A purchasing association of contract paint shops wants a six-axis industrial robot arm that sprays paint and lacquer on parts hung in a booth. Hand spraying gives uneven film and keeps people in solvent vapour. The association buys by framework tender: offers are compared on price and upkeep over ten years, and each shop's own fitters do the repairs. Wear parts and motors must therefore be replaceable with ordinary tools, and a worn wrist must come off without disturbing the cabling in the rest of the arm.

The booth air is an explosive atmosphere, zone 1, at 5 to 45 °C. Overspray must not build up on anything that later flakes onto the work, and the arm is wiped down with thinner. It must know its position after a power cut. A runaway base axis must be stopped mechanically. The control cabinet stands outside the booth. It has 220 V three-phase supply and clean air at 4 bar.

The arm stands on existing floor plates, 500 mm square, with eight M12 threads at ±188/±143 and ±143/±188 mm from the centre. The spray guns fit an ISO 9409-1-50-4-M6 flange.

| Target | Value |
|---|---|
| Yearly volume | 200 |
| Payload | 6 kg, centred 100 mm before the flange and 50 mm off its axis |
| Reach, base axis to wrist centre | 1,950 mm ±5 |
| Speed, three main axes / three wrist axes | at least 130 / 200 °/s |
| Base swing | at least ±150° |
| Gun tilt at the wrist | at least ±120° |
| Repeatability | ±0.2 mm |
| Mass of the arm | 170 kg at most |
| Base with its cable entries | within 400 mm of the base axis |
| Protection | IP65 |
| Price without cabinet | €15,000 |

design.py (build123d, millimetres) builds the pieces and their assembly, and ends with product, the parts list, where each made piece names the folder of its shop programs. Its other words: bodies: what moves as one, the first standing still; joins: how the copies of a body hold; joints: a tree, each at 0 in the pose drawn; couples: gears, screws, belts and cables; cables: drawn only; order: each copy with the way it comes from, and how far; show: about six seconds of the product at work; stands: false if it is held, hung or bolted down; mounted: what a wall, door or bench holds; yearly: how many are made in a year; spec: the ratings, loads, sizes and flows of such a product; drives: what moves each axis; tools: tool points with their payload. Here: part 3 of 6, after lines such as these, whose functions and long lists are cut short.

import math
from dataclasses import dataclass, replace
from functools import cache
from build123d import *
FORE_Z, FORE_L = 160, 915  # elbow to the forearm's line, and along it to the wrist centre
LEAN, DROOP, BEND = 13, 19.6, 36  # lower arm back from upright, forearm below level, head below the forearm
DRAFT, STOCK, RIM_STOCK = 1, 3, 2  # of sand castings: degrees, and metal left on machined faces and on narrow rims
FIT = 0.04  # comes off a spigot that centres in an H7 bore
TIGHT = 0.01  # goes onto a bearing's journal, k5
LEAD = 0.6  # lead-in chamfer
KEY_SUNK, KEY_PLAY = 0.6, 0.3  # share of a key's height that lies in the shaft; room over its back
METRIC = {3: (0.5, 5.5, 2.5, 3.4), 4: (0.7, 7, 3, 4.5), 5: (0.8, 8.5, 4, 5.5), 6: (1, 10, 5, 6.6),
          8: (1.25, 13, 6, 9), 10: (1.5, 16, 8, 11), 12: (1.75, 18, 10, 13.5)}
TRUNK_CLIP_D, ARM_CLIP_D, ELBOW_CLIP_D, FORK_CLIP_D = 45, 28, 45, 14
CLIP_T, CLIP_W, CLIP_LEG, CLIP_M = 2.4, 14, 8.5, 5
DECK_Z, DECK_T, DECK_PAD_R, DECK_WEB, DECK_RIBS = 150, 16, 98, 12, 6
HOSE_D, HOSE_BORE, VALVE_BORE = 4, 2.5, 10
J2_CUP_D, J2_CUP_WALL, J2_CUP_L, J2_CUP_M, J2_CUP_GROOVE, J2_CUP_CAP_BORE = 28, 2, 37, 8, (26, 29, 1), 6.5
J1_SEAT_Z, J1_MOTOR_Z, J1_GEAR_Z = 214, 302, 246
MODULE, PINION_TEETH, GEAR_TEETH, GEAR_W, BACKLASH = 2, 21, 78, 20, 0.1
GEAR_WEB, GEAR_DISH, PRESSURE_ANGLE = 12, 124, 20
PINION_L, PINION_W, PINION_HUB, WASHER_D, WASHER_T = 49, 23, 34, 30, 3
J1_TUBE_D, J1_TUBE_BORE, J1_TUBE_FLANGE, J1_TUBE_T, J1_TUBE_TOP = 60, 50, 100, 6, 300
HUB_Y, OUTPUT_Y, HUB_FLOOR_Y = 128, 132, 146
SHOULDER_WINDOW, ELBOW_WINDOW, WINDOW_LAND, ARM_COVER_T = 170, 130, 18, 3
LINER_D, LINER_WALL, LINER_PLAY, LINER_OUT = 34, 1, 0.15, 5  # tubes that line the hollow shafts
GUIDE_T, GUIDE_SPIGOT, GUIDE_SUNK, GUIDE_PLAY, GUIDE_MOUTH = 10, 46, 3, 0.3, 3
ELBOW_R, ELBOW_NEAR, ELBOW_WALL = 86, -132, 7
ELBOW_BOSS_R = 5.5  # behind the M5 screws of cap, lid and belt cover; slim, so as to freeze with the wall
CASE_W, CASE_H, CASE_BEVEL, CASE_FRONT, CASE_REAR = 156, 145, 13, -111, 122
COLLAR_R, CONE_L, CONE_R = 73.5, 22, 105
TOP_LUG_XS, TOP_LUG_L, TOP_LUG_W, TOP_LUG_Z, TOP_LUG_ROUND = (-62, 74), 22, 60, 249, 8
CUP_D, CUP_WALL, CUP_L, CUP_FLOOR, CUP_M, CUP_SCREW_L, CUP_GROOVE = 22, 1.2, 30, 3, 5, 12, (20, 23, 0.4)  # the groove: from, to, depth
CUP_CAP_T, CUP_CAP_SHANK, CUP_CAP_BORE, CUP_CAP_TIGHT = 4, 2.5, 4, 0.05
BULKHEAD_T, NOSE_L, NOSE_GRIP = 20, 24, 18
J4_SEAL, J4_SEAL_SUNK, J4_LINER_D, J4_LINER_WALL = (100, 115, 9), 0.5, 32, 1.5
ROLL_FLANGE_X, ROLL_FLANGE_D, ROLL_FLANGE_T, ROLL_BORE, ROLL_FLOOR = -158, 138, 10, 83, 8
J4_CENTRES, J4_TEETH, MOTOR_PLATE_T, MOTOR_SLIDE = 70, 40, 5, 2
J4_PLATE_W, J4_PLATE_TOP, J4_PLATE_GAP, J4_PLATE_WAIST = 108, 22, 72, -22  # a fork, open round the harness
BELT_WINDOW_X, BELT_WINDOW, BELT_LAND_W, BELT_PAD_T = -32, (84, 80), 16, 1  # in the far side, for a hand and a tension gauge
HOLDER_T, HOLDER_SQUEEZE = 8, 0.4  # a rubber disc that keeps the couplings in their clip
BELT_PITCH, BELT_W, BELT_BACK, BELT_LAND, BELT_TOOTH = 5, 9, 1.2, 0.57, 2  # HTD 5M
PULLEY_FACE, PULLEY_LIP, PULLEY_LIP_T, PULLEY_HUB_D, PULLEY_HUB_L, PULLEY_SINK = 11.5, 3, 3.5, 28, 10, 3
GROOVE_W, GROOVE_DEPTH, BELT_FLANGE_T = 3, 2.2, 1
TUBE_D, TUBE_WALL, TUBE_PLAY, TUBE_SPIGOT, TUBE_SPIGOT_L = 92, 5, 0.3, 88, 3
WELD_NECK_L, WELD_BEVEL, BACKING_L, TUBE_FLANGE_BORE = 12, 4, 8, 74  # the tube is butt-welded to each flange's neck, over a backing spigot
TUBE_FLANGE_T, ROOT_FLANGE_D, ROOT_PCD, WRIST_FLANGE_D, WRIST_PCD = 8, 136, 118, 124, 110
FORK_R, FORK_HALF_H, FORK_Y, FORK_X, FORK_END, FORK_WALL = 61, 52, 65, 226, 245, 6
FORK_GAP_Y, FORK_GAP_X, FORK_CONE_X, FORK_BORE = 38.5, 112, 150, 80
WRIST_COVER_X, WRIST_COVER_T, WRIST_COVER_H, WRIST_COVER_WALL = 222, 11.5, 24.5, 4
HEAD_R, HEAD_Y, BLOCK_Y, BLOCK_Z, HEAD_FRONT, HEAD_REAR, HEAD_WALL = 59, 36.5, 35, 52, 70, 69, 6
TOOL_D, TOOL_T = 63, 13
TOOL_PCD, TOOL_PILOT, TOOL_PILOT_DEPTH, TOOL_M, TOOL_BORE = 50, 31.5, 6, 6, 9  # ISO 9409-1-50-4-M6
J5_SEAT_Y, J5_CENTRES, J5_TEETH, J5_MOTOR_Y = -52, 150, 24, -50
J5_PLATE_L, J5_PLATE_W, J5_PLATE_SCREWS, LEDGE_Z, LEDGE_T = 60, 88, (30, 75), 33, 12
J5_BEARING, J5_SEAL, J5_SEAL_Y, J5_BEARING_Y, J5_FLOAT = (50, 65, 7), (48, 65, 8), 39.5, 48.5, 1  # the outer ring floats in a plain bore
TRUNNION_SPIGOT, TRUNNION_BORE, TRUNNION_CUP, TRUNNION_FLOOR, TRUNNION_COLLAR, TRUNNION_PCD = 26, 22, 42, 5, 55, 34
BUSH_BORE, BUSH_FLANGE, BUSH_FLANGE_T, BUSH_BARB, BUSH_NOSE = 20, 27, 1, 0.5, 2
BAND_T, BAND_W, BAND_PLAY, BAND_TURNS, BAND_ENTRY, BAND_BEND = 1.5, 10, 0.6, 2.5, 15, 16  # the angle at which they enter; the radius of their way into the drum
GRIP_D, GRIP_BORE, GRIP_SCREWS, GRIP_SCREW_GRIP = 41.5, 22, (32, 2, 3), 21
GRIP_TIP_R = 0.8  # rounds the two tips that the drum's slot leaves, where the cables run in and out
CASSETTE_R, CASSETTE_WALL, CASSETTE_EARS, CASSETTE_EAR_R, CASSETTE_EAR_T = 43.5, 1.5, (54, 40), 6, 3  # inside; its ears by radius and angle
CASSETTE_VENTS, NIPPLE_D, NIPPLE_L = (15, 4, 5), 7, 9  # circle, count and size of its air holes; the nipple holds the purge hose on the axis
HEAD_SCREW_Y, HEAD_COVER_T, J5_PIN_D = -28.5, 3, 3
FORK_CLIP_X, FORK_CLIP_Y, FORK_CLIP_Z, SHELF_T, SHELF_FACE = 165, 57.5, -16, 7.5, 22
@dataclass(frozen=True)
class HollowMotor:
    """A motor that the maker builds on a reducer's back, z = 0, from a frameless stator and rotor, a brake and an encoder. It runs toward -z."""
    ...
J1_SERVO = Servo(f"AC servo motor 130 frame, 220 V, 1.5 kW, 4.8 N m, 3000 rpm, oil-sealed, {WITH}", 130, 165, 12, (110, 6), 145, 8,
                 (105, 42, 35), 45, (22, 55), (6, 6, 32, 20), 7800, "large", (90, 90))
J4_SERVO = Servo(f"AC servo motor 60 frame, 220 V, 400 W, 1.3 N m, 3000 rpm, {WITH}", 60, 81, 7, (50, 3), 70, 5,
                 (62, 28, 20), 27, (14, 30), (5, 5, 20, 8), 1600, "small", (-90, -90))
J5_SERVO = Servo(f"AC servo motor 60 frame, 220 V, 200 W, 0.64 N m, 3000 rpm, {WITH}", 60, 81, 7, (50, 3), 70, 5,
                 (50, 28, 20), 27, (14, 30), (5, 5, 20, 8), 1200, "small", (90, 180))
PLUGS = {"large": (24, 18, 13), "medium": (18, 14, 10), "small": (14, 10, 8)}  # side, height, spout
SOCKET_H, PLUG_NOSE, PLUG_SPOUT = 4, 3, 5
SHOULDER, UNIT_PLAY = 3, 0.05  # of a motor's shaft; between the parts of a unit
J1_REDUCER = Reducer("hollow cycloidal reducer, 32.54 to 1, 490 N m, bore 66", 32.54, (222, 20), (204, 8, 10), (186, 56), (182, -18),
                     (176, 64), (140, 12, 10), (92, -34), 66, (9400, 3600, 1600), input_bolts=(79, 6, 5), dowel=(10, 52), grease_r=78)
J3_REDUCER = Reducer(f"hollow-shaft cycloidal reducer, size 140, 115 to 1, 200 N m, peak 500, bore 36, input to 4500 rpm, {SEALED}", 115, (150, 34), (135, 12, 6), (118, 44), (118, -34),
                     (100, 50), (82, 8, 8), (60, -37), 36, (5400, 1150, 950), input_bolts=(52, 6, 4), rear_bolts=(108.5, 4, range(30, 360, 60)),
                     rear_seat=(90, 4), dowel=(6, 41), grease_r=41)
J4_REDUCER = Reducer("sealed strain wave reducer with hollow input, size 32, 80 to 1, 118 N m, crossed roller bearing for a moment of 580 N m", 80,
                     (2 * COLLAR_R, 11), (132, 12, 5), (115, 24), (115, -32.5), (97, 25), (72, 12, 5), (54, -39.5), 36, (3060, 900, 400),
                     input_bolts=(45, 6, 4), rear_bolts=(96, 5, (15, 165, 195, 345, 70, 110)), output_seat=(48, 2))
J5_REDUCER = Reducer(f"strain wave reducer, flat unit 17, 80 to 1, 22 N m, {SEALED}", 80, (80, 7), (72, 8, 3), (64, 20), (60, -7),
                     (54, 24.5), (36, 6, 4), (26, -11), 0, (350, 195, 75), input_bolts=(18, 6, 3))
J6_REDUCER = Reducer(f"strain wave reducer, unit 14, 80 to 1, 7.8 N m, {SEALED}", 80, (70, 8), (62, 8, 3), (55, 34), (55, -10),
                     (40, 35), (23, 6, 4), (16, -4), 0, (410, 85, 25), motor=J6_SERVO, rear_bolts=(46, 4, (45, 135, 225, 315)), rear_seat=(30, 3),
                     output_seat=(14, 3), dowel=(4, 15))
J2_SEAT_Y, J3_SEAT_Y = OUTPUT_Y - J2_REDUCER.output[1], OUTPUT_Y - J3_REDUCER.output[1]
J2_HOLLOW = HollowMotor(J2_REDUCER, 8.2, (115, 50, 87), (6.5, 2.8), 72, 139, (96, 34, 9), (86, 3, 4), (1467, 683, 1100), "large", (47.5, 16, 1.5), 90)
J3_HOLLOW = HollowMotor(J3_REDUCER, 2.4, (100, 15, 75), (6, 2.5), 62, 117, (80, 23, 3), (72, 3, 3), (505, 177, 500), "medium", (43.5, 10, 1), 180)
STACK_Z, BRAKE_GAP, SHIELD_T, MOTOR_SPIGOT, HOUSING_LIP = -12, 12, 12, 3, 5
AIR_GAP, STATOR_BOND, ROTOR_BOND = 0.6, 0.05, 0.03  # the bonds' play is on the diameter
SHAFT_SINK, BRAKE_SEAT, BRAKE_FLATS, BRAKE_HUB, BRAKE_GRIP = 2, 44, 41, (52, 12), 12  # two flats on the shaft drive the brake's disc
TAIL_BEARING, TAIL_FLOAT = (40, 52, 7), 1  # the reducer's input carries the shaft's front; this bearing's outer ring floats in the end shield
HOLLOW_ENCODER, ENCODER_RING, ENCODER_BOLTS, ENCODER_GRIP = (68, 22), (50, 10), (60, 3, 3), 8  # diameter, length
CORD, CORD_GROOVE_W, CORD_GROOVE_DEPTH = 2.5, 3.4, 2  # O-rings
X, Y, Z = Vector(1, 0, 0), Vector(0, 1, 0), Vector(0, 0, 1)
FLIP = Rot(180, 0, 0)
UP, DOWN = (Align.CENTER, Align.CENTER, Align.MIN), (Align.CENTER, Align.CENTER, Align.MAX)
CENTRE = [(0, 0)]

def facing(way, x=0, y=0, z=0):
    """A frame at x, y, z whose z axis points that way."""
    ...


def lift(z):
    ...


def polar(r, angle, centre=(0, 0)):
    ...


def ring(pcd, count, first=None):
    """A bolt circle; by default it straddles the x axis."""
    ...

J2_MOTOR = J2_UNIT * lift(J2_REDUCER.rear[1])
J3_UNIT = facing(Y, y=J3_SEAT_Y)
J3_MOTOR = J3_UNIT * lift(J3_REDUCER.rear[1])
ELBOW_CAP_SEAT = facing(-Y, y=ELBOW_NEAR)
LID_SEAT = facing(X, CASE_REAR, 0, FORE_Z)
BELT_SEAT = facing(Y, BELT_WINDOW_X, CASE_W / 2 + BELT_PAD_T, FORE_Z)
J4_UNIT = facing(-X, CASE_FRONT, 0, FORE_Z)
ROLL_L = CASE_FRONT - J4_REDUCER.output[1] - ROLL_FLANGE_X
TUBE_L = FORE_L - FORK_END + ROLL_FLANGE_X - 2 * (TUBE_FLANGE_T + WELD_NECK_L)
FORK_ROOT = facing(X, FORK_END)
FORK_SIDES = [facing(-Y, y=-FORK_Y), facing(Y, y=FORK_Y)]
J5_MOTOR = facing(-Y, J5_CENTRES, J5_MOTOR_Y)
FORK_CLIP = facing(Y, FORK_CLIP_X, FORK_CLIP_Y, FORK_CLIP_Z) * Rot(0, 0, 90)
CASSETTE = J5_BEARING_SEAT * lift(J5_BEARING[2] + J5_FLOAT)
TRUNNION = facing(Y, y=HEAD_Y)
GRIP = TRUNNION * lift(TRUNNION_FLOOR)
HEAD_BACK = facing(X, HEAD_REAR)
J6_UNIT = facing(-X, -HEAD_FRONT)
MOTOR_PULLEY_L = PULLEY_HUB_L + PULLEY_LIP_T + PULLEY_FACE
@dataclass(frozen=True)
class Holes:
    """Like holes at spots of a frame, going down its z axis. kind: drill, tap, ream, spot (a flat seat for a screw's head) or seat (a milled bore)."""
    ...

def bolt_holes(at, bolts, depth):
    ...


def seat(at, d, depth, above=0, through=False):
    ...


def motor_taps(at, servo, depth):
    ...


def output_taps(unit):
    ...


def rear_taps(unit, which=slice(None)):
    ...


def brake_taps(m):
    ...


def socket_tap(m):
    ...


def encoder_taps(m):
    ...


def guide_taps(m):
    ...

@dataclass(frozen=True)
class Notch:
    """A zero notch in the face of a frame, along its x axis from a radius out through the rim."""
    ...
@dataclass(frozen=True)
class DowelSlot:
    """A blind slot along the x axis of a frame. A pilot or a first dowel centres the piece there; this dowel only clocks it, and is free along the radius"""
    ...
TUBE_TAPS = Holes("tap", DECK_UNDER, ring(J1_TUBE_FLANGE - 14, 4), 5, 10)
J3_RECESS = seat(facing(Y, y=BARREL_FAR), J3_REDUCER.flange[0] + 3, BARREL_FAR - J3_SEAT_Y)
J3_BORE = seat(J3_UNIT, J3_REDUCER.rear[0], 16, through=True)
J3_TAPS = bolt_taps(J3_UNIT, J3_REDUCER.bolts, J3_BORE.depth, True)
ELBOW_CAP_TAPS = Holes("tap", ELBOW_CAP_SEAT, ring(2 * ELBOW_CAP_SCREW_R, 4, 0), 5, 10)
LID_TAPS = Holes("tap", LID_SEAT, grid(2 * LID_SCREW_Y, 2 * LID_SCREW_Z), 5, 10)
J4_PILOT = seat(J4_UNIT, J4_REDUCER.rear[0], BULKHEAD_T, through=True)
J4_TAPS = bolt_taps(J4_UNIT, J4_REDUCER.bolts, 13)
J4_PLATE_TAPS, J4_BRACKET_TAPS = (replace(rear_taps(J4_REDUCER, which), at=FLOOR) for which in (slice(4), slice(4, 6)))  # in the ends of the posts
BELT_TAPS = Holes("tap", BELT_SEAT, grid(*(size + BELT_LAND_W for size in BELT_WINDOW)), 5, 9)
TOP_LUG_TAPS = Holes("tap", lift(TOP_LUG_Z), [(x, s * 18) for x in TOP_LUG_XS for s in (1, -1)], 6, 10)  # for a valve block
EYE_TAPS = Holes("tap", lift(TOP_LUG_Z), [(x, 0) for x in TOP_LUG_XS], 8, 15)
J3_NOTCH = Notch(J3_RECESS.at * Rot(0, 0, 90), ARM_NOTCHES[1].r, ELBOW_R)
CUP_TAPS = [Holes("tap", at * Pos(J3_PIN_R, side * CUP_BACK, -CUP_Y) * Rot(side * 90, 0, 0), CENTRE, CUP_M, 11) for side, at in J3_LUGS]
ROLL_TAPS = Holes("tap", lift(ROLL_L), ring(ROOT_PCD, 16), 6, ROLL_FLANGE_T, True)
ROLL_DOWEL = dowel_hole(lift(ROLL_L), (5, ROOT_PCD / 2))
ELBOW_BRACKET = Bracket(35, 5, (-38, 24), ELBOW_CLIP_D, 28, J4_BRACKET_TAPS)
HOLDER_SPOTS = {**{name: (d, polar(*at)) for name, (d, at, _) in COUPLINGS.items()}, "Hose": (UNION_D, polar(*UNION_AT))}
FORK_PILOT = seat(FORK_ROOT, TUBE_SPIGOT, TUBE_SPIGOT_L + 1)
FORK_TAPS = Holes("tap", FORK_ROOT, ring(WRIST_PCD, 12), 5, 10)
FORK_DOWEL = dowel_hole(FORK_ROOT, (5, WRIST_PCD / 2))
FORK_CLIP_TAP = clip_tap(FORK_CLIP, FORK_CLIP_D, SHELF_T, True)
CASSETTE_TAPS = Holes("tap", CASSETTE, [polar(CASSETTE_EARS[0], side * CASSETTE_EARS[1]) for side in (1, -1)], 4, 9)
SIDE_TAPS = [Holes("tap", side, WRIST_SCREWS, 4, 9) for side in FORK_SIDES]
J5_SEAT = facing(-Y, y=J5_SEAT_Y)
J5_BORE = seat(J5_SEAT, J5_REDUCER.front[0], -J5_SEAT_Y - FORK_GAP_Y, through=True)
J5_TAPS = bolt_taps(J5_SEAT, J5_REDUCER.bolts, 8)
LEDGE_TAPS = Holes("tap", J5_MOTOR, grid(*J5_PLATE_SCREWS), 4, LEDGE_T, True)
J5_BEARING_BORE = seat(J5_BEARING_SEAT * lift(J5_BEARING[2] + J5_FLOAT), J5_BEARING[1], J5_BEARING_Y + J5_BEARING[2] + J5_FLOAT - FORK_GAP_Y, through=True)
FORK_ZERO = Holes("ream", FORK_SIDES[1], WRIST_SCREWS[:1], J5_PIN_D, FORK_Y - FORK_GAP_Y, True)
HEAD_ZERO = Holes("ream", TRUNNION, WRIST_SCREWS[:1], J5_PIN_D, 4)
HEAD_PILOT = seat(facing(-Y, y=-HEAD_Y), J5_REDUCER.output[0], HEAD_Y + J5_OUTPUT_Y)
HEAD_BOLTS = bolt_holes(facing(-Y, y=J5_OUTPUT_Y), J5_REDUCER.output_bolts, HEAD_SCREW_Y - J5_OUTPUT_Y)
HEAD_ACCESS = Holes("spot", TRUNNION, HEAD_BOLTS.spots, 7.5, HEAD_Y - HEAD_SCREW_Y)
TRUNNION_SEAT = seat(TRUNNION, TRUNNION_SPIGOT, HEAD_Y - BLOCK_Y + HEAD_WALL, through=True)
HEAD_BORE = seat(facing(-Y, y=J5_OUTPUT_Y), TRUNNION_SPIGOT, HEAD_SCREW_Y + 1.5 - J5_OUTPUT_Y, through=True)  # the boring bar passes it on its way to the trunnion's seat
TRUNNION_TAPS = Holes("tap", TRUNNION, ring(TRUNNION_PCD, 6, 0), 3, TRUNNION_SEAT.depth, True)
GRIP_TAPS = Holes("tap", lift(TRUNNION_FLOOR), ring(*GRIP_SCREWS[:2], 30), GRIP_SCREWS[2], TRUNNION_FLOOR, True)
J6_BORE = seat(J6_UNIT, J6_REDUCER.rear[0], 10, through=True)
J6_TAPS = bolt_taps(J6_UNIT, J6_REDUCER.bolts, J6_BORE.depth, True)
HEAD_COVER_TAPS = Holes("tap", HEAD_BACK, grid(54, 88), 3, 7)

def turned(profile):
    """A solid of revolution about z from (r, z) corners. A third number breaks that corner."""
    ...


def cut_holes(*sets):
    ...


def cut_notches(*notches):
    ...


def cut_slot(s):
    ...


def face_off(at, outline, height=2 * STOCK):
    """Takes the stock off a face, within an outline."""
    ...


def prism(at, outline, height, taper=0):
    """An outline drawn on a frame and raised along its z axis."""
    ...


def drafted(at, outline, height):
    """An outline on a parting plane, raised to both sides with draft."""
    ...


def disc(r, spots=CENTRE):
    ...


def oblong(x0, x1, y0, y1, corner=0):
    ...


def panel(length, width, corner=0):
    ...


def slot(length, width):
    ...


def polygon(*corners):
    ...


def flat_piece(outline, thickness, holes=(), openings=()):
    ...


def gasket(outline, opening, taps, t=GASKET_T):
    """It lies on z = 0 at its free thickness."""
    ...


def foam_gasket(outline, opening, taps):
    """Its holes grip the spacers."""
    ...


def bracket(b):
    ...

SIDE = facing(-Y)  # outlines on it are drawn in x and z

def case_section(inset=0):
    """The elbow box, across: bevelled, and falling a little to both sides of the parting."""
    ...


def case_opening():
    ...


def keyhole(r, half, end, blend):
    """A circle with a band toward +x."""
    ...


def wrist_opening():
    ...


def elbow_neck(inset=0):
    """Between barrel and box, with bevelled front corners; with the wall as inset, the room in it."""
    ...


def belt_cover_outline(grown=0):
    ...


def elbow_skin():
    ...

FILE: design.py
@cache
def elbow_room():
    bulkhead, back = J3_SEAT_Y - J3_BORE.depth, CASE_FRONT + BULKHEAD_T
    with BuildPart() as room:
        add(prism(facing(-Y, y=bulkhead), disc(ELBOW_R - ELBOW_WALL - 1), bulkhead - ELBOW_NEAR + 30))
        with Locations(*ELBOW_CAP_TAPS.places(STOCK)):
            Cylinder(ELBOW_BOSS_R, 22, align=DOWN, mode=Mode.SUBTRACT)
        add(prism(facing(X, back, 0, FORE_Z), case_section(ELBOW_WALL), CASE_REAR - back - 20))
        add(prism(LID_SEAT * lift(-21), case_opening(), 50))
        add(elbow_neck(ELBOW_WALL))
        with Locations(*BELT_TAPS.places()):
            Cylinder(ELBOW_BOSS_R, 14, align=DOWN, mode=Mode.SUBTRACT)
        add(prism(BELT_SEAT * lift(-15), panel(*BELT_WINDOW, 10), 40))
        add(prism(J4_UNIT * lift(-BULKHEAD_T - 1), disc(J4_PILOT.d / 2 - STOCK), BULKHEAD_T + 31))
        with Locations(J3_UNIT):
            add(turned([(0, -J3_BORE.depth - 1), (J3_BORE.d / 2 - STOCK, -J3_BORE.depth - 1), (J3_BORE.d / 2 - STOCK, STOCK),
                        (J3_RECESS.d / 2 - STOCK, STOCK), (J3_RECESS.d / 2 - STOCK, J3_RECESS.depth + 30), (0, J3_RECESS.depth + 30)]))
    return room.part


def make_elbow_housing():
    with BuildPart() as housing:
        add(elbow_skin())
        add(elbow_room(), mode=Mode.SUBTRACT)
        for at in (J3_RECESS.at, ELBOW_CAP_SEAT, LID_SEAT, J4_UNIT, lift(TOP_LUG_Z)):
            face_off(at, panel(200, 200))
        face_off(BELT_SEAT, belt_cover_outline(2))
        cut_holes(J3_RECESS, J3_BORE, J3_TAPS, ELBOW_CAP_TAPS, LID_TAPS, J4_PILOT, J4_TAPS, BELT_TAPS, TOP_LUG_TAPS, EYE_TAPS, *CUP_TAPS)
        cut_notches(J3_NOTCH)
    return housing.part


def make_belt_cover():
    return flat_piece(belt_cover_outline(), ARM_COVER_T, [BELT_TAPS.clearance(ARM_COVER_T)])


def make_belt_gasket():
    return foam_gasket(belt_cover_outline(), panel(*BELT_WINDOW, 10), BELT_TAPS)


def cup_profile(d, wall, length, m, groove):
    r, bore, hole, (low, high, depth) = d / 2, d / 2 - wall, METRIC[m][3] / 2, groove
    return [(hole, 0), (r, 0, 0.3), (r, low), (r - depth, low), (r - depth, high), (r, high), (r, length, 0.2), (bore, length, 0.2), (bore, CUP_FLOOR), (hole, CUP_FLOOR)]


def cup_cap_profile(d, wall, bore):
    r, spigot = d / 2, (d + CUP_CAP_TIGHT) / 2 - wall
    return [(bore / 2, -CUP_CAP_SHANK), (spigot, -CUP_CAP_SHANK, 0.4), (spigot, 0), (r, 0, 0.2), (r, CUP_CAP_T, LEAD), (bore / 2, CUP_CAP_T)]


CUP_HOLE_R = METRIC[CUP_M][3] / 2
CUP_PROFILE, CUP_CAP_PROFILE = cup_profile(CUP_D, CUP_WALL, CUP_L, CUP_M, CUP_GROOVE), cup_cap_profile(CUP_D, CUP_WALL, CUP_CAP_BORE)
J2_CUP_PROFILE, J2_CUP_CAP_PROFILE = cup_profile(J2_CUP_D, J2_CUP_WALL, J2_CUP_L, J2_CUP_M, J2_CUP_GROOVE), cup_cap_profile(J2_CUP_D, J2_CUP_WALL, J2_CUP_CAP_BORE)


@cache
def make_crush_cup():
    return turned(CUP_PROFILE)


@cache
def make_cup_cap():
    """It spreads the pin's blow over the cup's rim; a key reaches the cup's screw through it."""
    return turned(CUP_CAP_PROFILE)


def make_j2_crush_cup():
    return turned(J2_CUP_PROFILE)


def make_j2_cup_cap():
    return turned(J2_CUP_CAP_PROFILE)


def make_elbow_bracket():
    return bracket(ELBOW_BRACKET)


def make_coupling_holder():
    return flat_piece(disc((ELBOW_CLIP_D + HOLDER_SQUEEZE) / 2), HOLDER_T, openings=[disc((d - HOLDER_SQUEEZE) / 2, [spot]) for d, spot in HOLDER_SPOTS.values()])


# ---- Wrist fork: aluminium, parted on z = 0
@cache
def fork_skin():
    side = FORK_Y + STOCK
    with BuildSketch() as plan:
        add(oblong(-FORK_R - 10, FORK_X + 1, -side, side, 2))
        add(oblong(-2 * FORK_R, FORK_GAP_X, -FORK_GAP_Y, FORK_GAP_Y, 8), mode=Mode.SUBTRACT)
    with BuildPart() as root:
        with Locations(facing(X)):
            add(turned([(0, FORK_CONE_X), (FORK_HALF_H - 2, FORK_CONE_X), (WRIST_FLANGE_D / 2, FORK_X - 2), (WRIST_FLANGE_D / 2, FORK_END + 10), (0, FORK_END + 10)]))
        add(drafted(lift(0), oblong(0, FORK_END + STOCK + 1, -2 * side, 2 * side), side), mode=Mode.INTERSECT)
    with BuildPart() as skin:
        add(drafted(lift(0), plan.sketch, FORK_R + 1))
        add(prism(facing(-Y, y=2 * side), keyhole(FORK_R, FORK_HALF_H, FORK_END, 30), 4 * side), mode=Mode.INTERSECT)
        add(root.part)
    return skin.part


J5_BOSS_R, J5_FAR_BOSS_R = J5_REDUCER.flange[0] / 2 + 1, J5_BEARING[1] / 2 + 6
LEDGE_X = (J5_CENTRES - 25, J5_CENTRES + 25)
SHELF = (FORK_CLIP_D / 2 - 3, FORK_HALF_H + FORK_CLIP_Z, -CLIP_W / 2 - 1, CLIP_W / 2 + 1)  # for the clip, off the lower wall


@cache
def fork_room():
    floor, wall_x = FORK_GAP_Y + FORK_WALL + 0.5, FORK_GAP_X + FORK_WALL - 1
    with BuildPart() as room:
        add(prism(facing(-Y, y=FORK_Y + 25), wrist_opening(), 2 * FORK_Y + 50))
        add(prism(facing(-Y, y=floor), oblong(-2 * FORK_R, wall_x, -FORK_R, FORK_R), 2 * floor), mode=Mode.SUBTRACT)
        add(prism(facing(-Y, y=-FORK_GAP_Y), disc(J5_BOSS_R), 2 - J5_SEAT_Y - FORK_GAP_Y), mode=Mode.SUBTRACT)
        add(prism(facing(Y, y=FORK_GAP_Y), disc(J5_FAR_BOSS_R), J5_BEARING_BORE.depth + RIM_STOCK), mode=Mode.SUBTRACT)
        add(prism(facing(Y, y=FORK_GAP_Y), disc(CASSETTE_EAR_R + 1, CASSETTE_TAPS.spots), J5_BEARING_BORE.depth + RIM_STOCK), mode=Mode.SUBTRACT)
        for z0, z1 in ((LEDGE_Z, FORK_HALF_H), (-FORK_HALF_H, -LEDGE_Z)):  # ledges for the motor plate
            add(prism(facing(-Y, y=J5_MOTOR_Y + LEDGE_T), oblong(*LEDGE_X, z0, z1), LEDGE_T + 2), mode=Mode.SUBTRACT)
        add(prism(FORK_CLIP * lift(-SHELF_T), oblong(*SHELF), SHELF_T + RIM_STOCK), mode=Mode.SUBTRACT)
        add(prism(facing(-Y, y=8 - FORK_GAP_Y), disc(J5_BORE.d / 2 - STOCK), 40))
        add(prism(facing(Y, y=FORK_GAP_Y - 8), disc(J5_BEARING_BORE.d / 2 - STOCK), 40))
        add(prism(facing(X, WRIST_COVER_X - 30), disc(FORK_BORE / 2), FORK_END - WRIST_COVER_X + 60))
    return room.part


def make_wrist_fork():
    with BuildPart() as fork:
        add(fork_skin())
        add(fork_room(), mode=Mode.SUBTRACT)
        for at in (*FORK_SIDES, FORK_ROOT):
            face_off(at, panel(600, 300))
        face_off(J5_SEAT, disc(J5_BOSS_R + 1))
        face_off(J5_BEARING_BORE.at, disc(J5_FAR_BOSS_R + 1))
        face_off(CASSETTE, disc(CASSETTE_EAR_R + 2, CASSETTE_TAPS.spots))
        face_off(J5_MOTOR, panel(J5_PLATE_L, J5_PLATE_W + 2))
        face_off(FORK_CLIP, oblong(0, SHELF_FACE, -CLIP_W, CLIP_W))
        cut_holes(FORK_PILOT, FORK_TAPS, FORK_DOWEL, *SIDE_TAPS, FORK_ZERO, FORK_CLIP_TAP, CASSETTE_TAPS, J5_BORE, J5_TAPS, LEDGE_TAPS, J5_BEARING_BORE)
    return fork.part


# ---- Head: aluminium, parted on y = 0; the J6 motor lies in its block
def head_opening():
    with BuildSketch() as opening:
        add(panel(2 * (BLOCK_Y - HEAD_WALL), 2 * (BLOCK_Z - HEAD_WALL - 1), 3))
        with Locations(*HEAD_COVER_TAPS.spots):
            Circle(5, mode=Mode.SUBTRACT)
    return opening.sketch


@cache
def head_skin():
    with BuildPart() as skin:
        add(drafted(SIDE, oblong(-HEAD_FRONT - STOCK, HEAD_REAR + STOCK, -BLOCK_Z, BLOCK_Z), BLOCK_Y))
        add(drafted(SIDE, disc(HEAD_R), HEAD_Y + 2))
    return skin.part


@cache
def head_room():
    inner, front = BLOCK_Y - HEAD_WALL, J6_BORE.depth - HEAD_FRONT
    with BuildPart() as room:
        add(prism(facing(X, front), panel(2 * inner, 2 * (BLOCK_Z - HEAD_WALL - 1), 3), HEAD_REAR - front - 14))
        add(prism(facing(-Y, y=inner), disc(HEAD_R - HEAD_WALL - 1), 2 * inner))
        add(prism(HEAD_BACK * lift(-15), head_opening(), 40))
        add(prism(facing(Y, y=-inner), disc(J5_REDUCER.output[0] / 2), 2), mode=Mode.SUBTRACT)
        add(prism(J6_UNIT * lift(-J6_BORE.depth - 1), disc(J6_BORE.d / 2 - STOCK), 40))
    return room.part


def make_head():
    with BuildPart() as head:
        add(head_skin())
        add(head_room(), mode=Mode.SUBTRACT)
        for at in (TRUNNION, HEAD_PILOT.at, J6_UNIT, HEAD_BACK):
            face_off(at, panel(200, 200))
        cut_holes(HEAD_PILOT, HEAD_BORE, HEAD_BOLTS, HEAD_ACCESS, TRUNNION_SEAT, TRUNNION_TAPS, HEAD_ZERO, J6_BORE, J6_TAPS, HEAD_COVER_TAPS)
    return head.part


def make_head_cover():
    return flat_piece(panel(2 * BLOCK_Y, 2 * BLOCK_Z - 1, 2), HEAD_COVER_T, [HEAD_COVER_TAPS.clearance(HEAD_COVER_T)])


def make_head_gasket():
    return gasket(panel(2 * BLOCK_Y, 2 * BLOCK_Z - 1, 2), head_opening(), HEAD_COVER_TAPS)


# ---- Turned pieces. Each has a profile of (r, z) corners, and the holes that are drilled after turning.
def drilled(profile, holes=(), cuts=(), notches=()):
    with BuildPart() as piece:
        add(turned(profile))
        for cut in cuts:
            add(cut, mode=Mode.SUBTRACT)
        cut_holes(*holes)
        cut_notches(*notches)
    return piece.part


def spigot_r(bore):
    return (bore - FIT) / 2


def cord_groove(d, middle):
    """The corners of an O-ring's groove in a spigot, with z rising."""
    r, root, half = spigot_r(d), d / 2 - CORD_GROOVE_DEPTH, CORD_GROOVE_W / 2
    return [(r, middle - half), (root, middle - half), (root, middle + half), (r, middle + half)]


def keyway_top(servo):
    return servo.shaft[0] / 2 + (1 - KEY_SUNK) * servo.key[1] + KEY_PLAY


def keyway(servo, z0, z1):
    return prism(lift(z0), oblong(0, keyway_top(servo), -servo.key[0] / 2, servo.key[0] / 2), z1 - z0)


def tooth_gaps(teeth, z0, z1):
    """The gaps of an involute gear that has a tooth on +x."""
    pitch, alpha = MODULE * teeth / 2, math.radians(PRESSURE_ANGLE)
    base, root, tip = pitch * math.cos(alpha), pitch - 1.25 * MODULE, pitch + MODULE + 0.3

    def half_gap(r):
        roll = math.acos(min(1, base / r))
        return math.degrees((math.pi * MODULE / 2 + BACKLASH) / (2 * pitch) + math.tan(roll) - roll - math.tan(alpha) + alpha)

    low = root + 0.35 * MODULE
    flank = [polar(r, half_gap(r)) for r in (low + (tip - low) * k / 4 for k in range(5))]
    other = [(x, -y) for x, y in flank]
    with BuildPart() as gaps:
        with BuildSketch(Plane.XY.offset(z0)):
            with BuildLine():
                Spline(*flank)
                Line(flank[-1], other[-1])
                Spline(*other)
                ThreePointArc(flank[0], (root, 0), other[0])
            make_face()
        extrude(amount=z1 - z0, dir=Z)
    return Compound([Rot(0, 0, (k + 0.5) * 360 / teeth) * gaps.part for k in range(teeth)])


# J1 gears and cable tube
PINION_R, GEAR_R = MODULE * (PINION_TEETH / 2 + 1), MODULE * (GEAR_TEETH / 2 + 1)
PINION_PROFILE = [(J1_SERVO.shaft[0] / 2, 0, LEAD), (PINION_HUB / 2, 0, LEAD), (PINION_HUB / 2, PINION_L - PINION_W), (PINION_R, PINION_L - PINION_W, LEAD),
                  (PINION_R, PINION_L, LEAD), (J1_SERVO.shaft[0] / 2, PINION_L, LEAD)]
GEAR_SINK = J1_SEAT_Z - J1_REDUCER.shaft[1] - J1_GEAR_Z
GEAR_PROFILE = [(J1_REDUCER.bore / 2, GEAR_SINK, LEAD), (J1_REDUCER.shaft[0] / 2, GEAR_SINK), (J1_REDUCER.shaft[0] / 2, 0, LEAD), (GEAR_R, 0, LEAD),
                (GEAR_R, GEAR_W, LEAD), (GEAR_DISH / 2, GEAR_W, LEAD), (GEAR_DISH / 2, GEAR_WEB, 1), (J1_REDUCER.bore / 2, GEAR_WEB, LEAD)]
GEAR_HOLES = [bolt_holes(lift(GEAR_WEB), J1_REDUCER.input_bolts, GEAR_WEB - GEAR_SINK)]
J1_TUBE_L = J1_TUBE_TOP - DECK_Z + DECK_T
J1_TUBE_PROFILE = [(J1_TUBE_BORE / 2, -J1_TUBE_L, 2), (spigot_r(J1_TUBE_D), -J1_TUBE_L, 1.5), *cord_groove(J1_TUBE_D, -DECK_T / 2), (spigot_r(J1_TUBE_D), 0),
                   (J1_TUBE_FLANGE / 2, 0, LEAD), (J1_TUBE_FLANGE / 2, J1_TUBE_T, LEAD), (J1_TUBE_BORE / 2, J1_TUBE_T, 2)]
J1_TUBE_HOLES = [TUBE_TAPS.clearance(J1_TUBE_T)]
SHAFT_END_TAP = Holes("tap", lift(J1_SERVO.shaft[1]), CENTRE, 6, 16)


def make_pinion():
    return drilled(PINION_PROFILE, cuts=[keyway(J1_SERVO, 0, PINION_L), tooth_gaps(PINION_TEETH, PINION_L - PINION_W - 1, PINION_L + 1)])


def make_pinion_washer():
    return flat_piece(disc(WASHER_D / 2), WASHER_T, [SHAFT_END_TAP.clearance(WASHER_T)])


def make_centre_gear():
    return drilled(GEAR_PROFILE, GEAR_HOLES, [tooth_gaps(GEAR_TEETH, -1, GEAR_W + 1)])


def make_j1_tube():
    return drilled(J1_TUBE_PROFILE, J1_TUBE_HOLES)


# The J2 and J3 motors' own pieces. Six long screws clamp end shield and housing to the reducer, which is sealed, so the motor runs dry
def motor_housing_profile(m):
    """The stator is bonded against a shoulder that stays 1 clear of its windings."""
    outer, bore, shoulder, spigot = m.housing_d / 2, (m.stack[0] + STATOR_BOND) / 2, m.stack[0] / 2 - m.windings[1] + 1, spigot_r(m.unit.rear_seat[0])
    lip = m.unit.rear_seat[0] / 2 - HOUSING_LIP
    return [(bore, -m.housing_l, LEAD), (outer, -m.housing_l, LEAD), (outer, 0, LEAD), (spigot, 0), (spigot, MOTOR_SPIGOT, LEAD), (lip, MOTOR_SPIGOT, LEAD),
            (lip, -MOTOR_SPIGOT, LEAD), (shoulder, -MOTOR_SPIGOT), (shoulder, STACK_Z), (bore, STACK_Z)]


def tie_holes(m, z, depth):
    return replace(rear_taps(m.unit).clearance(depth), at=lift(z) * FLIP)


def motor_housing(m):
    return drilled(motor_housing_profile(m), [tie_holes(m, -m.housing_l, m.housing_l)])


def end_shield_profile(m):
    outer, spigot, bore, back = m.housing_d / 2, m.stack[0] / 2, TAIL_BEARING[1] / 2, m.shield_z - SHIELD_T
    return [(bore, back, LEAD), (outer, back, LEAD), (outer, -m.housing_l, LEAD), (spigot, -m.housing_l), (spigot, m.shield_z, LEAD), (bore, m.shield_z, LEAD)]


def end_shield_holes(m):
    return [tie_holes(m, m.shield_z - SHIELD_T, SHIELD_T - MOTOR_SPIGOT), socket_tap(m), encoder_taps(m), replace(brake_taps(m), at=m.back)]


def motor_shaft_profile(m):
    """Its recess centres it on the reducer's input. Behind the rotor's seat come the brake's, and the journal for bearing and encoder."""
    bore, recess, floor = J3_REDUCER.bore / 2, m.unit.shaft[0] / 2, m.unit.shaft[1] - m.unit.rear[1]
    rotor, journal, step = (m.rotor_bore - ROTOR_BOND) / 2, (TAIL_BEARING[0] + TIGHT) / 2, m.shield_z - TAIL_FLOAT
    collar, end = m.rotor_bore / 2 + SHOULDER, m.shield_z - SHIELD_T - ENCODER_RING[1] - 4
    return [(bore, end, 0.3), (journal, end, LEAD), (journal, step), (spigot_r(BRAKE_SEAT), step, 0.3), (spigot_r(BRAKE_SEAT), m.stack_end), (rotor, m.stack_end, LEAD), (rotor, STACK_Z),
            (collar, STACK_Z, 0.3), (collar, floor + SHAFT_SINK, 0.3), (recess, floor + SHAFT_SINK, 0.3), (recess, floor), (bore, floor, LEAD)]


def motor_shaft_holes(m):
    floor = m.unit.shaft[1] - m.unit.rear[1]
    return bolt_holes(lift(floor), m.unit.input_bolts, floor - m.stack_end)


def motor_shaft(m):
    flats = prism(lift(m.shield_z - TAIL_FLOAT), disc(BRAKE_SEAT) - panel(3 * BRAKE_SEAT, BRAKE_FLATS - FIT), m.brake[1] + TAIL_FLOAT)
    return drilled(motor_shaft_profile(m), [motor_shaft_holes(m)], [flats])


def make_j2_motor_housing():
    return motor_housing(J2_HOLLOW)


def make_j3_motor_housing():
    return motor_housing(J3_HOLLOW)


def make_j2_end_shield():
    return drilled(end_shield_profile(J2_HOLLOW), end_shield_holes(J2_HOLLOW))


def make_j3_end_shield():
    return drilled(end_shield_profile(J3_HOLLOW), end_shield_holes(J3_HOLLOW))


def make_j2_motor_shaft():
    return motor_shaft(J2_HOLLOW)


def make_j3_motor_shaft():
    return motor_shaft(J3_HOLLOW)


# Liners keep the harness off the fast shafts. Each is glued into the slow side of its joint; the long ones turn in a guide on the motor's back
J2_LINER_L = HUB_FLOOR_Y - (J2_MOTOR * guide_taps(J2_HOLLOW).at).position.Y + LINER_OUT
J3_LINER_L = HUB_FLOOR_Y - (J3_MOTOR * guide_taps(J3_HOLLOW).at).position.Y + LINER_OUT

J4_LINER_L = ROLL_FLOOR + J4_REDUCER.output[1] - J4_REDUCER.shaft[1] - PULLEY_SINK + PULLEY_LIP_T + PULLEY_FACE + J4_REDUCER.input_bolts[2]
GUIDE_PROFILE = [((LINER_D + GUIDE_PLAY) / 2, 1 - GUIDE_SUNK, 1.5), (spigot_r(GUIDE_SPIGOT) - 0.05, 1 - GUIDE_SUNK, LEAD), (spigot_r(GUIDE_SPIGOT) - 0.05, 0), (HOLLOW_ENCODER[0] / 2, 0, LEAD),
                 (HOLLOW_ENCODER[0] / 2, GUIDE_T, 1), (LINER_D / 2 - LINER_WALL, GUIDE_T, GUIDE_MOUTH), (LINER_D / 2 - LINER_WALL, LINER_OUT + 1), ((LINER_D + GUIDE_PLAY) / 2, LINER_OUT + 1)]
GUIDE_HOLES = bolt_holes(lift(GUIDE_T), ENCODER_BOLTS, GUIDE_T)


def tube(d, wall, length):
    with BuildPart() as piece:
        Cylinder(d / 2, length, align=UP)
        Hole(d / 2 - wall)
    return piece.part


def make_j2_liner():
    return tube(LINER_D, LINER_WALL, J2_LINER_L)


def make_j3_liner():
    return tube(LINER_D, LINER_WALL, J3_LINER_L)


def make_j4_liner():
    return tube(J4_LINER_D, J4_LINER_WALL, J4_LINER_L)


@cache
def make_liner_guide():
    """It bears the liner's free end, and its flared mouth covers the tube's edge."""
    return drilled(GUIDE_PROFILE, [GUIDE_HOLES])


# Nose of the elbow, roll shaft and forearm tube
# The reducer's own bearing carries the forearm. The nose is centred on the reducer and holds a seal against paint and thinner.
NOSE_PROFILE = [(J4_SEAL[1] / 2, 0, LEAD), (COLLAR_R, 0, 0.3), (COLLAR_R, NOSE_L, 1.5), (J4_SEAL[1] / 2, NOSE_L, LEAD)]
NOSE_HOLES = [J4_TAPS.clearance(NOSE_GRIP), J4_TAPS.seats(NOSE_GRIP, 9.5, NOSE_L - NOSE_GRIP)]
NOSE_NOTCH = Notch(lift(NOSE_L) * Rot(0, 0, 90), ROLL_FLANGE_D / 2 - 3, COLLAR_R)
ROLL_NOTCH = Notch(lift(ROLL_L) * Rot(0, 0, 90), NOSE_NOTCH.r, ROLL_FLANGE_D / 2, ROLL_FLANGE_T + 0.5)
ROLL_LINER_R, ROLL_SPIGOT_R, ROLL_SPIGOT_Z = (J4_LINER_D + LINER_PLAY) / 2, spigot_r(J4_REDUCER.output_seat[0]), 0.2 - J4_REDUCER.output_seat[1]
ROLL_PROFILE = [(ROLL_LINER_R, ROLL_SPIGOT_Z, LEAD), (ROLL_SPIGOT_R, ROLL_SPIGOT_Z, LEAD), (ROLL_SPIGOT_R, 0), (J4_SEAL[0] / 2, 0, 1.5),
                (J4_SEAL[0] / 2, ROLL_L - ROLL_FLANGE_T), (ROLL_FLANGE_D / 2, ROLL_L - ROLL_FLANGE_T, LEAD), (ROLL_FLANGE_D / 2, ROLL_L, LEAD),
                (TUBE_SPIGOT / 2, ROLL_L, LEAD), (TUBE_SPIGOT / 2, ROLL_L - TUBE_SPIGOT_L - 1), (ROLL_BORE / 2, ROLL_L - TUBE_SPIGOT_L - 1, LEAD),
                (ROLL_BORE / 2, ROLL_FLOOR), (ROLL_LINER_R, ROLL_FLOOR, LEAD)]
ROLL_HOLES = [ROLL_TAPS, ROLL_DOWEL, output_taps(J4_REDUCER).clearance(ROLL_FLOOR)]


def make_nose():
    return drilled(NOSE_PROFILE, NOSE_HOLES, notches=[NOSE_NOTCH])


def make_roll_shaft():
    return drilled(ROLL_PROFILE, ROLL_HOLES, notches=[ROLL_NOTCH])


def tube_flange_profile(d):
    bore, backing, butt = TUBE_FLANGE_BORE / 2, (TUBE_D - TUBE_PLAY) / 2 - TUBE_WALL, TUBE_FLANGE_T + WELD_NECK_L
    return [(bore, -TUBE_SPIGOT_L, LEAD), (spigot_r(TUBE_SPIGOT), -TUBE_SPIGOT_L, LEAD), (spigot_r(TUBE_SPIGOT), 0), (d / 2, 0, LEAD), (d / 2, TUBE_FLANGE_T, 1),
            (TUBE_D / 2, TUBE_FLANGE_T, 2.5), (TUBE_D / 2, butt, WELD_BEVEL), (backing, butt), (backing, butt + BACKING_L, 1), (bore, butt + BACKING_L, LEAD)]


ROOT_SLOT, WRIST_SLOT = DowelSlot(FLIP, ROLL_DOWEL.d, ROOT_PCD / 2), DowelSlot(FLIP, FORK_DOWEL.d, WRIST_PCD / 2)


def tube_flange_holes(taps):
    return replace(taps.clearance(TUBE_FLANGE_T), at=FLIP)


def slotted_flange(d, taps, dowel_slot):
    with BuildPart() as flange:
        add(drilled(tube_flange_profile(d), [tube_flange_holes(taps)]))
        cut_slot(dowel_slot)
    return flange.part


def make_root_flange():
    return slotted_flange(ROOT_FLANGE_D, ROLL_TAPS, ROOT_SLOT)


def make_wrist_flange():
    return slotted_flange(WRIST_FLANGE_D, FORK_TAPS, WRIST_SLOT)


def make_forearm_tube():
    return tube(TUBE_D, TUBE_WALL, TUBE_L)


# Belt drives. J4's pulleys have their lips on opposite sides. J5's have theirs inboard, and a flange on the driven one shuts the belt in
def pitch_r(teeth):
    return teeth * BELT_PITCH / (2 * math.pi)


def pulley_r(teeth):
    return round(pitch_r(teeth) - BELT_LAND, 2)


def pulley_rim(teeth, z):
    r = pulley_r(teeth)
    return [(r + PULLEY_LIP, z, 0.3), (r + PULLEY_LIP, z + PULLEY_LIP_T, 0.3), (r, z + PULLEY_LIP_T), (r, z + PULLEY_LIP_T + PULLEY_FACE, 0.4)]


def groove_r(teeth):
    """To the centre of a groove's round bottom."""
    return pulley_r(teeth) - GROOVE_DEPTH + GROOVE_W / 2


def belt_grooves(teeth, top):
    groove = prism(Pos(groove_r(teeth) + GROOVE_W / 2, 0, top - PULLEY_FACE), slot(2 * GROOVE_W, GROOVE_W), PULLEY_FACE + 1)
    return Compound([Rot(0, 0, (k + 0.5) * 360 / teeth) * groove for k in range(teeth)])


DRIVEN_PULLEY_L = PULLEY_LIP_T + PULLEY_FACE
SET_SCREW_TAP = Holes("tap", facing(X, PULLEY_HUB_D / 2, 0, PULLEY_HUB_L / 2), CENTRE, 4, PULLEY_HUB_D / 2 - keyway_top(J4_SERVO), True)


def driven_pulley_profile(unit, teeth):
    bore, seat_r = (unit.bore or 10) / 2, unit.shaft[0] / 2
    return [(bore, PULLEY_SINK, 0.3), (seat_r, PULLEY_SINK), (seat_r, 0, 0.3), *pulley_rim(teeth, 0), (bore, DRIVEN_PULLEY_L, 0.3)]


def driven_pulley_holes(unit):
    return [bolt_holes(lift(DRIVEN_PULLEY_L), unit.input_bolts, DRIVEN_PULLEY_L - PULLEY_SINK)]


def motor_pulley_profile(servo, teeth):
    bore = servo.shaft[0] / 2
    return [(bore, 0, LEAD), (PULLEY_HUB_D / 2, 0, LEAD), (PULLEY_HUB_D / 2, PULLEY_HUB_L), *pulley_rim(teeth, PULLEY_HUB_L), (bore, MOTOR_PULLEY_L, LEAD)]


def driven_pulley(unit, teeth):
    return drilled(driven_pulley_profile(unit, teeth), driven_pulley_holes(unit), [belt_grooves(teeth, DRIVEN_PULLEY_L)])


def motor_pulley(servo, teeth):
    return drilled(motor_pulley_profile(servo, teeth), [SET_SCREW_TAP], [keyway(servo, 0, MOTOR_PULLEY_L), belt_grooves(teeth, MOTOR_PULLEY_L)])


def make_j4_pulley():
    return driven_pulley(J4_REDUCER, J4_TEETH)


def make_j5_pulley():
    return driven_pulley(J5_REDUCER, J5_TEETH)


def make_j5_belt_flange():
    holes = bolt_holes(lift(BELT_FLANGE_T), J5_REDUCER.input_bolts, BELT_FLANGE_T)
    return flat_piece(disc(pulley_r(J5_TEETH) + PULLEY_LIP), BELT_FLANGE_T, [holes])


def make_j4_motor_pulley():
    return motor_pulley(J4_SERVO, J4_TEETH)


def make_j5_motor_pulley():
    return motor_pulley(J5_SERVO, J5_TEETH)


def motor_plate(outline, servo, motor, screws, turn):
    """The motor is screwed to it, and it slides on its own screws to tension the belt."""
    slots = [Pos(x, y) * Rot(0, 0, turn) * slot(METRIC[screws.d][3] + 2 * MOTOR_SLIDE, METRIC[screws.d][3]) for x, y in screws.spots]
    return flat_piece(outline, MOTOR_PLATE_T, [plate_taps(servo, motor)], [disc(servo.pilot[0] / 2 + 0.1, [motor]), *slots])


def plate_taps(servo, motor):
    return motor_taps(Pos(*motor, MOTOR_PLATE_T), servo, MOTOR_PLATE_T)


J4_PLATE_MOTOR = (0, -J4_CENTRES)


def make_j4_motor_plate():
    ear, gap, half, foot = J4_PLATE_W / 2, J4_PLATE_GAP / 2, J4_SERVO.frame / 2 + 3, -J4_CENTRES - J4_SERVO.frame / 2 - 1
    side = [(half, foot), (ear, 2 * J4_PLATE_WAIST), (ear, J4_PLATE_TOP), (gap, J4_PLATE_TOP), (gap, 0), (gap + J4_PLATE_WAIST, J4_PLATE_WAIST)]
    with BuildSketch() as outline:
        Polygon(*side, *((-x, y) for x, y in reversed(side)), align=None)
        fillet(outline.vertices(), 4)
    return motor_plate(outline.sketch, J4_SERVO, J4_PLATE_MOTOR, J4_PLATE_TAPS, 90)


def make_j5_motor_plate():
    return motor_plate(panel(J5_PLATE_L, J5_PLATE_W, 4), J5_SERVO, CENTRE[0], LEDGE_TAPS, 0)


# The tool flange, and the head's hollow trunnion
TRUNNION_L = J5_BEARING_Y + J5_BEARING[2] - HEAD_Y
TRUNNION_R, TRUNNION_END, TRUNNION_STEP = (J5_BEARING[0] + TIGHT) / 2, BUSH_NOSE - TRUNNION_SEAT.depth, J5_BEARING_Y - HEAD_Y - 1
TRUNNION_TOP = TRUNNION_L + 3
TRUNNION_PROFILE = [(TRUNNION_BORE / 2, TRUNNION_END, 0.1), (spigot_r(TRUNNION_SPIGOT), TRUNNION_END, LEAD), (spigot_r(TRUNNION_SPIGOT), 0),
                    (J5_SEAL[0] / 2, 0, 1), (J5_SEAL[0] / 2, TRUNNION_STEP), (TRUNNION_R, TRUNNION_STEP, LEAD), (TRUNNION_R, TRUNNION_L),
                    (TRUNNION_COLLAR / 2, TRUNNION_L, 0.3), (TRUNNION_COLLAR / 2, TRUNNION_TOP, LEAD),
                    (TRUNNION_CUP / 2, TRUNNION_TOP, 1.5), (TRUNNION_CUP / 2, TRUNNION_FLOOR), (TRUNNION_BORE / 2, TRUNNION_FLOOR, 1.5)]
TRUNNION_HOLES = [TRUNNION_TAPS.clearance(TRUNNION_FLOOR), GRIP_TAPS]
TOOL_FLOOR, TOOL_SPIGOT_R, TOOL_SPIGOT_Z = TOOL_T - TOOL_PILOT_DEPTH, spigot_r(J6_REDUCER.output_seat[0]), 0.5 - J6_REDUCER.output_seat[1]
TOOL_PROFILE = [(TOOL_BORE / 2, TOOL_SPIGOT_Z, 0.3), (TOOL_SPIGOT_R, TOOL_SPIGOT_Z, 0.3), (TOOL_SPIGOT_R, 0), (TOOL_D / 2, 0, LEAD), (TOOL_D / 2, TOOL_T, 1),
                (TOOL_PILOT / 2, TOOL_T, LEAD), (TOOL_PILOT / 2, TOOL_FLOOR), (TOOL_BORE / 2, TOOL_FLOOR, 0.3)]
TOOL_GRIP = TOOL_FLOOR - J6_REDUCER.output_bolts[2]
TOOL_HOLES = [output_taps(J6_REDUCER).clearance(TOOL_GRIP), output_taps(J6_REDUCER).seats(TOOL_GRIP, 7.5, TOOL_FLOOR - TOOL_GRIP),
              Holes("tap", lift(TOOL_T), ring(TOOL_PCD, 4), TOOL_M, TOOL_T, True), Holes("ream", lift(TOOL_T), [(TOOL_PCD / 2, 0)], TOOL_M, 7)]
TOOL_SLOT = DowelSlot(FLIP, *J6_REDUCER.dowel)
J6_NOTCH = Notch(lift(J6_REDUCER.front[1]) * Rot(0, 0, 90), J6_REDUCER.front[0] / 2 - 2, J6_REDUCER.front[0] / 2)
TOOL_NOTCH = Notch(FLIP * Rot(0, 0, -90), J6_NOTCH.r, TOOL_D / 2)


def make_trunnion():
    return drilled(TRUNNION_PROFILE, TRUNNION_HOLES)


BAND_FLOOR_Y = HEAD_Y + TRUNNION_TOP + CASSETTE_WALL
BAND_ROOM = BAND_W + 2 * BAND_PLAY
BAND_OUTER_R, BAND_INNER_R = CASSETTE_R - BAND_T, GRIP_D / 2 + BAND_T  # between the two cables, at the spring's two ends
BAND_END = BAND_ENTRY + 360 * BAND_TURNS
BAND_IN, BAND_OUT = Rot(0, 0, -BAND_ENTRY), Rot(0, 0, BEND - BAND_END) * Pos(BAND_INNER_R - BAND_BEND, 0)  # on the cassette; the middle of their bend in the drum


def make_cable_grip():
    """The drum that turns with the head. The cables stand on its flange, and are pushed down into a curved slot that leads them to its bore"""
    foot, floor = TRUNNION_TAPS.d + 1, BAND_FLOOR_Y - GRIP.position.Y
    bore, r, flange, top = GRIP_BORE / 2, GRIP_D / 2, CASSETTE_R - BAND_PLAY, floor + BAND_ROOM - BAND_PLAY
    with BuildPart() as drum:
        add(turned([(bore, foot, 1), (r, foot, LEAD), (r, floor - CASSETTE_WALL), (flange, floor - CASSETTE_WALL), (flange, floor), (bore, floor)]))
        with BuildSketch(mode=Mode.PRIVATE) as cable_way:
            Circle(BAND_BEND + BAND_T)
            Circle(BAND_BEND - BAND_T, mode=Mode.SUBTRACT)
            split(bisect_by=Plane.XZ)
        with BuildSketch(Plane.XY.offset(floor)) as wall:
            Circle(r)
            Circle(bore, mode=Mode.SUBTRACT)
            add(BAND_OUT * cable_way.sketch, mode=Mode.SUBTRACT)
            fillet(wall.vertices().filter_by(lambda v: (BAND_OUT.inverse() * Pos(v)).position.Y < -BAND_BEND / 2), GRIP_TIP_R)
        extrude(amount=top - floor)
        cut_holes(GRIP_TAPS.clearance(GRIP_SCREW_GRIP), GRIP_TAPS.seats(GRIP_SCREW_GRIP, 6, top - GRIP_SCREW_GRIP))
    return drum.part


def make_cable_cassette():
    """A lid over the drum, screwed to the fork. The cables enter along its wall, through a slit that grips them"""
    outer, floor = CASSETTE_R + CASSETTE_WALL, BAND_FLOOR_Y - CASSETTE.position.Y
    roof = floor + BAND_ROOM
    with BuildPart() as cassette:
        Cylinder(outer, roof + CASSETTE_WALL, align=UP)
        add(prism(BAND_IN * lift(floor), oblong(outer - 2 * (BAND_T + CASSETTE_WALL), outer, 0, 26), BAND_ROOM + CASSETTE_WALL))
        for side in (1, -1):
            add(prism(Rot(0, 0, side * CASSETTE_EARS[1]) * Pos(CASSETTE_EARS[0] - CASSETTE_EAR_R, 0), slot(4 * CASSETTE_EAR_R, 2 * CASSETTE_EAR_R), CASSETTE_EAR_T))
        Cylinder(CASSETTE_R, roof, align=UP, mode=Mode.SUBTRACT)
        add(prism(BAND_IN, oblong(CASSETTE_R - 2 * BAND_T, CASSETTE_R, 0, 30), roof), mode=Mode.SUBTRACT)
        add(prism(lift(roof - NIPPLE_L), disc(NIPPLE_D / 2), NIPPLE_L))
        add(prism(lift(roof), disc(CASSETTE_VENTS[2] / 2, ring(*CASSETTE_VENTS[:2])), CASSETTE_WALL), mode=Mode.SUBTRACT)
        cut_holes(CASSETTE_TAPS.clearance(CASSETTE_EAR_T), seat(lift(roof + CASSETTE_WALL), HOSE_D, CASSETTE_WALL + NIPPLE_L, through=True))
    return cassette.part


def make_tool_flange():
    with BuildPart() as flange:
        add(drilled(TOOL_PROFILE, TOOL_HOLES, notches=[TOOL_NOTCH]))
        cut_slot(TOOL_SLOT)
    return flange.part


# ---- Bought servos
def motor_section(s):
    """The body behind the flange, fluted so that a driver reaches the screws."""
    with BuildSketch() as section:
        Rectangle(s.frame, s.frame)
        Circle(s.pcd / 2, mode=Mode.INTERSECT)
        with Locations(*ring(s.pcd, 4)):
            Circle(METRIC[s.m][1] / 2 + 1.5, mode=Mode.SUBTRACT)
    return section.sketch


def rotor_profile(s, play=0):
    """Shaft, magnet drum and brake disc; with play, the room that they turn in."""
    stator, brake, encoder = s.lengths
    r, journal, brake_disc = s.shaft[0] / 2, s.shaft[0] / 2 + SHOULDER + play, max(0.33 * s.frame, s.shaft[0] / 2 + 10) + 10 * play
    drum = max(0.27 * s.frame, r + 7) + 10 * play
    front, back, middle, end = -s.flange_t - 6 + play, 8 - stator - play, -stator - brake / 2, -stator - brake - encoder + 6
    return [(0, end - play), (journal, end - play), (journal, middle - 2 - play), (brake_disc, middle - 2 - play), (brake_disc, middle + 2 + play),
            (journal, middle + 2 + play), (journal, back), (drum, back), (drum, front), (journal, front), (journal, s.pilot[1] + 2), (r, s.pilot[1] + 2),
            (r, s.shaft[1], 1), (0, s.shaft[1])]


def sockets(s):
    """The mouths of the power and the encoder socket; x is the way that the cable leaves."""
    if isinstance(s, HollowMotor):
        encoder = Rot(0, 0, s.encoder_turn) * Pos(HOLLOW_ENCODER[0] / 2, 0, s.back.position.Z - HOLLOW_ENCODER[1] / 2) * Rot(0, 90, 0)
        return [place * lift(SOCKET_H) for place in (socket_tap(s).places()[0] * Rot(0, 0, -90), encoder)]
    stator, brake, encoder = s.lengths
    places = [Pos(s.frame / 2, 0, PLUGS[s.plug][0] / 2 + 4 - stator), Rot(0, 0, s.encoder_turn) * Pos(s.encoder_r, 0, -stator - brake - encoder / 2)]
    return [place * Rot(0, 90, 0) * Rot(0, 0, turn) * lift(SOCKET_H) for place, turn in zip(places, s.outlets)]


def plug_nose(size):
    """One corner is cut off, so that it goes in one way only."""
    half = PLUGS[size][0] / 2 - 3.5
    return polygon((half, -half), (half, half / 2), (half / 2, half), (-half, half), (-half, -half))


def add_socket(at, size):
    add(prism(at * lift(-SOCKET_H - 1), panel(PLUGS[size][0] - 4, PLUGS[size][0] - 4), SOCKET_H + 1))
    add(prism(at * lift(-PLUG_NOSE), plug_nose(size), PLUG_NOSE), mode=Mode.SUBTRACT)


def make_stator(s):
    with BuildPart() as stator:
        with BuildSketch():
            Rectangle(s.frame, s.frame)
            Circle(s.corner / 2, mode=Mode.INTERSECT)
        extrude(amount=-s.flange_t)
        add(prism(lift(-s.lengths[0]), motor_section(s), s.lengths[0] - s.flange_t))
        add(turned([(0, 0), (spigot_r(s.pilot[0]), 0), (spigot_r(s.pilot[0]), s.pilot[1], 0.5), (0, s.pilot[1])]))
        add(turned(rotor_profile(s, UNIT_PLAY)), mode=Mode.SUBTRACT)
        cut_holes(bolt_holes(lift(0), (s.pcd, 4, s.m), s.flange_t))
        add_socket(sockets(s)[0], s.plug)
    return stator.part


def make_brake(s):
    with BuildPart() as brake:
        add(prism(lift(-sum(s.lengths[:2])), motor_section(s), s.lengths[1]))
        add(turned(rotor_profile(s, UNIT_PLAY)), mode=Mode.SUBTRACT)
    return brake.part


def make_encoder(s):
    front, back = -sum(s.lengths[:2]), -sum(s.lengths)
    with BuildPart() as encoder:
        add(turned([(0, back), (s.encoder_r, back, 2), (s.encoder_r, front), (0, front)]))
        add(turned(rotor_profile(s, UNIT_PLAY)), mode=Mode.SUBTRACT)
        add_socket(sockets(s)[1], "small")
    return encoder.part


def key_seat(s):
    width, height, length, start = s.key
    return facing(X, s.shaft[0] / 2 - KEY_SUNK * height, 0, start + length / 2) * Rot(0, 0, 90)


def make_rotor(s):
    return drilled(rotor_profile(s), [SHAFT_END_TAP] if s is J1_SERVO else [], [key_seat(s) * make_key(s)])


def make_key(s):
    return flat_piece(slot(s.key[2], s.key[0]), s.key[1])


@cache
def make_plug(size):
    side, height, spout = PLUGS[size]
    with BuildPart() as plug:
        add(prism(lift(0), panel(side, side, 2), height))
        add(prism(lift(-PLUG_NOSE), plug_nose(size), PLUG_NOSE))
        add(prism(facing(X, 0, 0, height / 2), disc(spout / 2), side / 2 + PLUG_SPOUT))
    return plug.part


# ---- Bought parts of the J2 and J3 motors
def make_frameless_stator(m):
    """The stack with its potted end windings."""
    r, bore, (out, rim) = m.stack[0] / 2, m.stack[2] / 2, m.windings
    front, back = STACK_Z, m.stack_end
    return turned([(bore, back), (bore + 1, back), (bore + 1, back - out, 1.5), (r - rim, back - out, 1.5), (r - rim, back), (r, back),
                   (r, front), (r - rim, front), (r - rim, front + out, 1.5), (bore + 1, front + out, 1.5), (bore + 1, front), (bore, front)])


def make_frameless_rotor(m):
    bore, r = m.rotor_bore / 2, m.stack[2] / 2 - AIR_GAP
    return turned([(bore, m.stack_end, 0.3), (r, m.stack_end), (r, STACK_Z), (bore, STACK_Z, 0.3)])


def brake_disc_profile(m, play=0):
    """Hub and friction disc; with play, the room that they turn in."""
    hub, r, middle = BRAKE_HUB[0] / 2 + 10 * play, m.brake_bolts[0] / 2 - 5 + 10 * play, m.brake_z - 1 - BRAKE_HUB[1] / 2
    front, back = (m.brake_z, m.shield_z) if play else (middle + BRAKE_HUB[1] / 2, middle - BRAKE_HUB[1] / 2)
    return [(0, back), (hub, back), (hub, middle - 2 - play), (r, middle - 2 - play), (r, middle + 2 + play), (hub, middle + 2 + play), (hub, front), (0, front)]
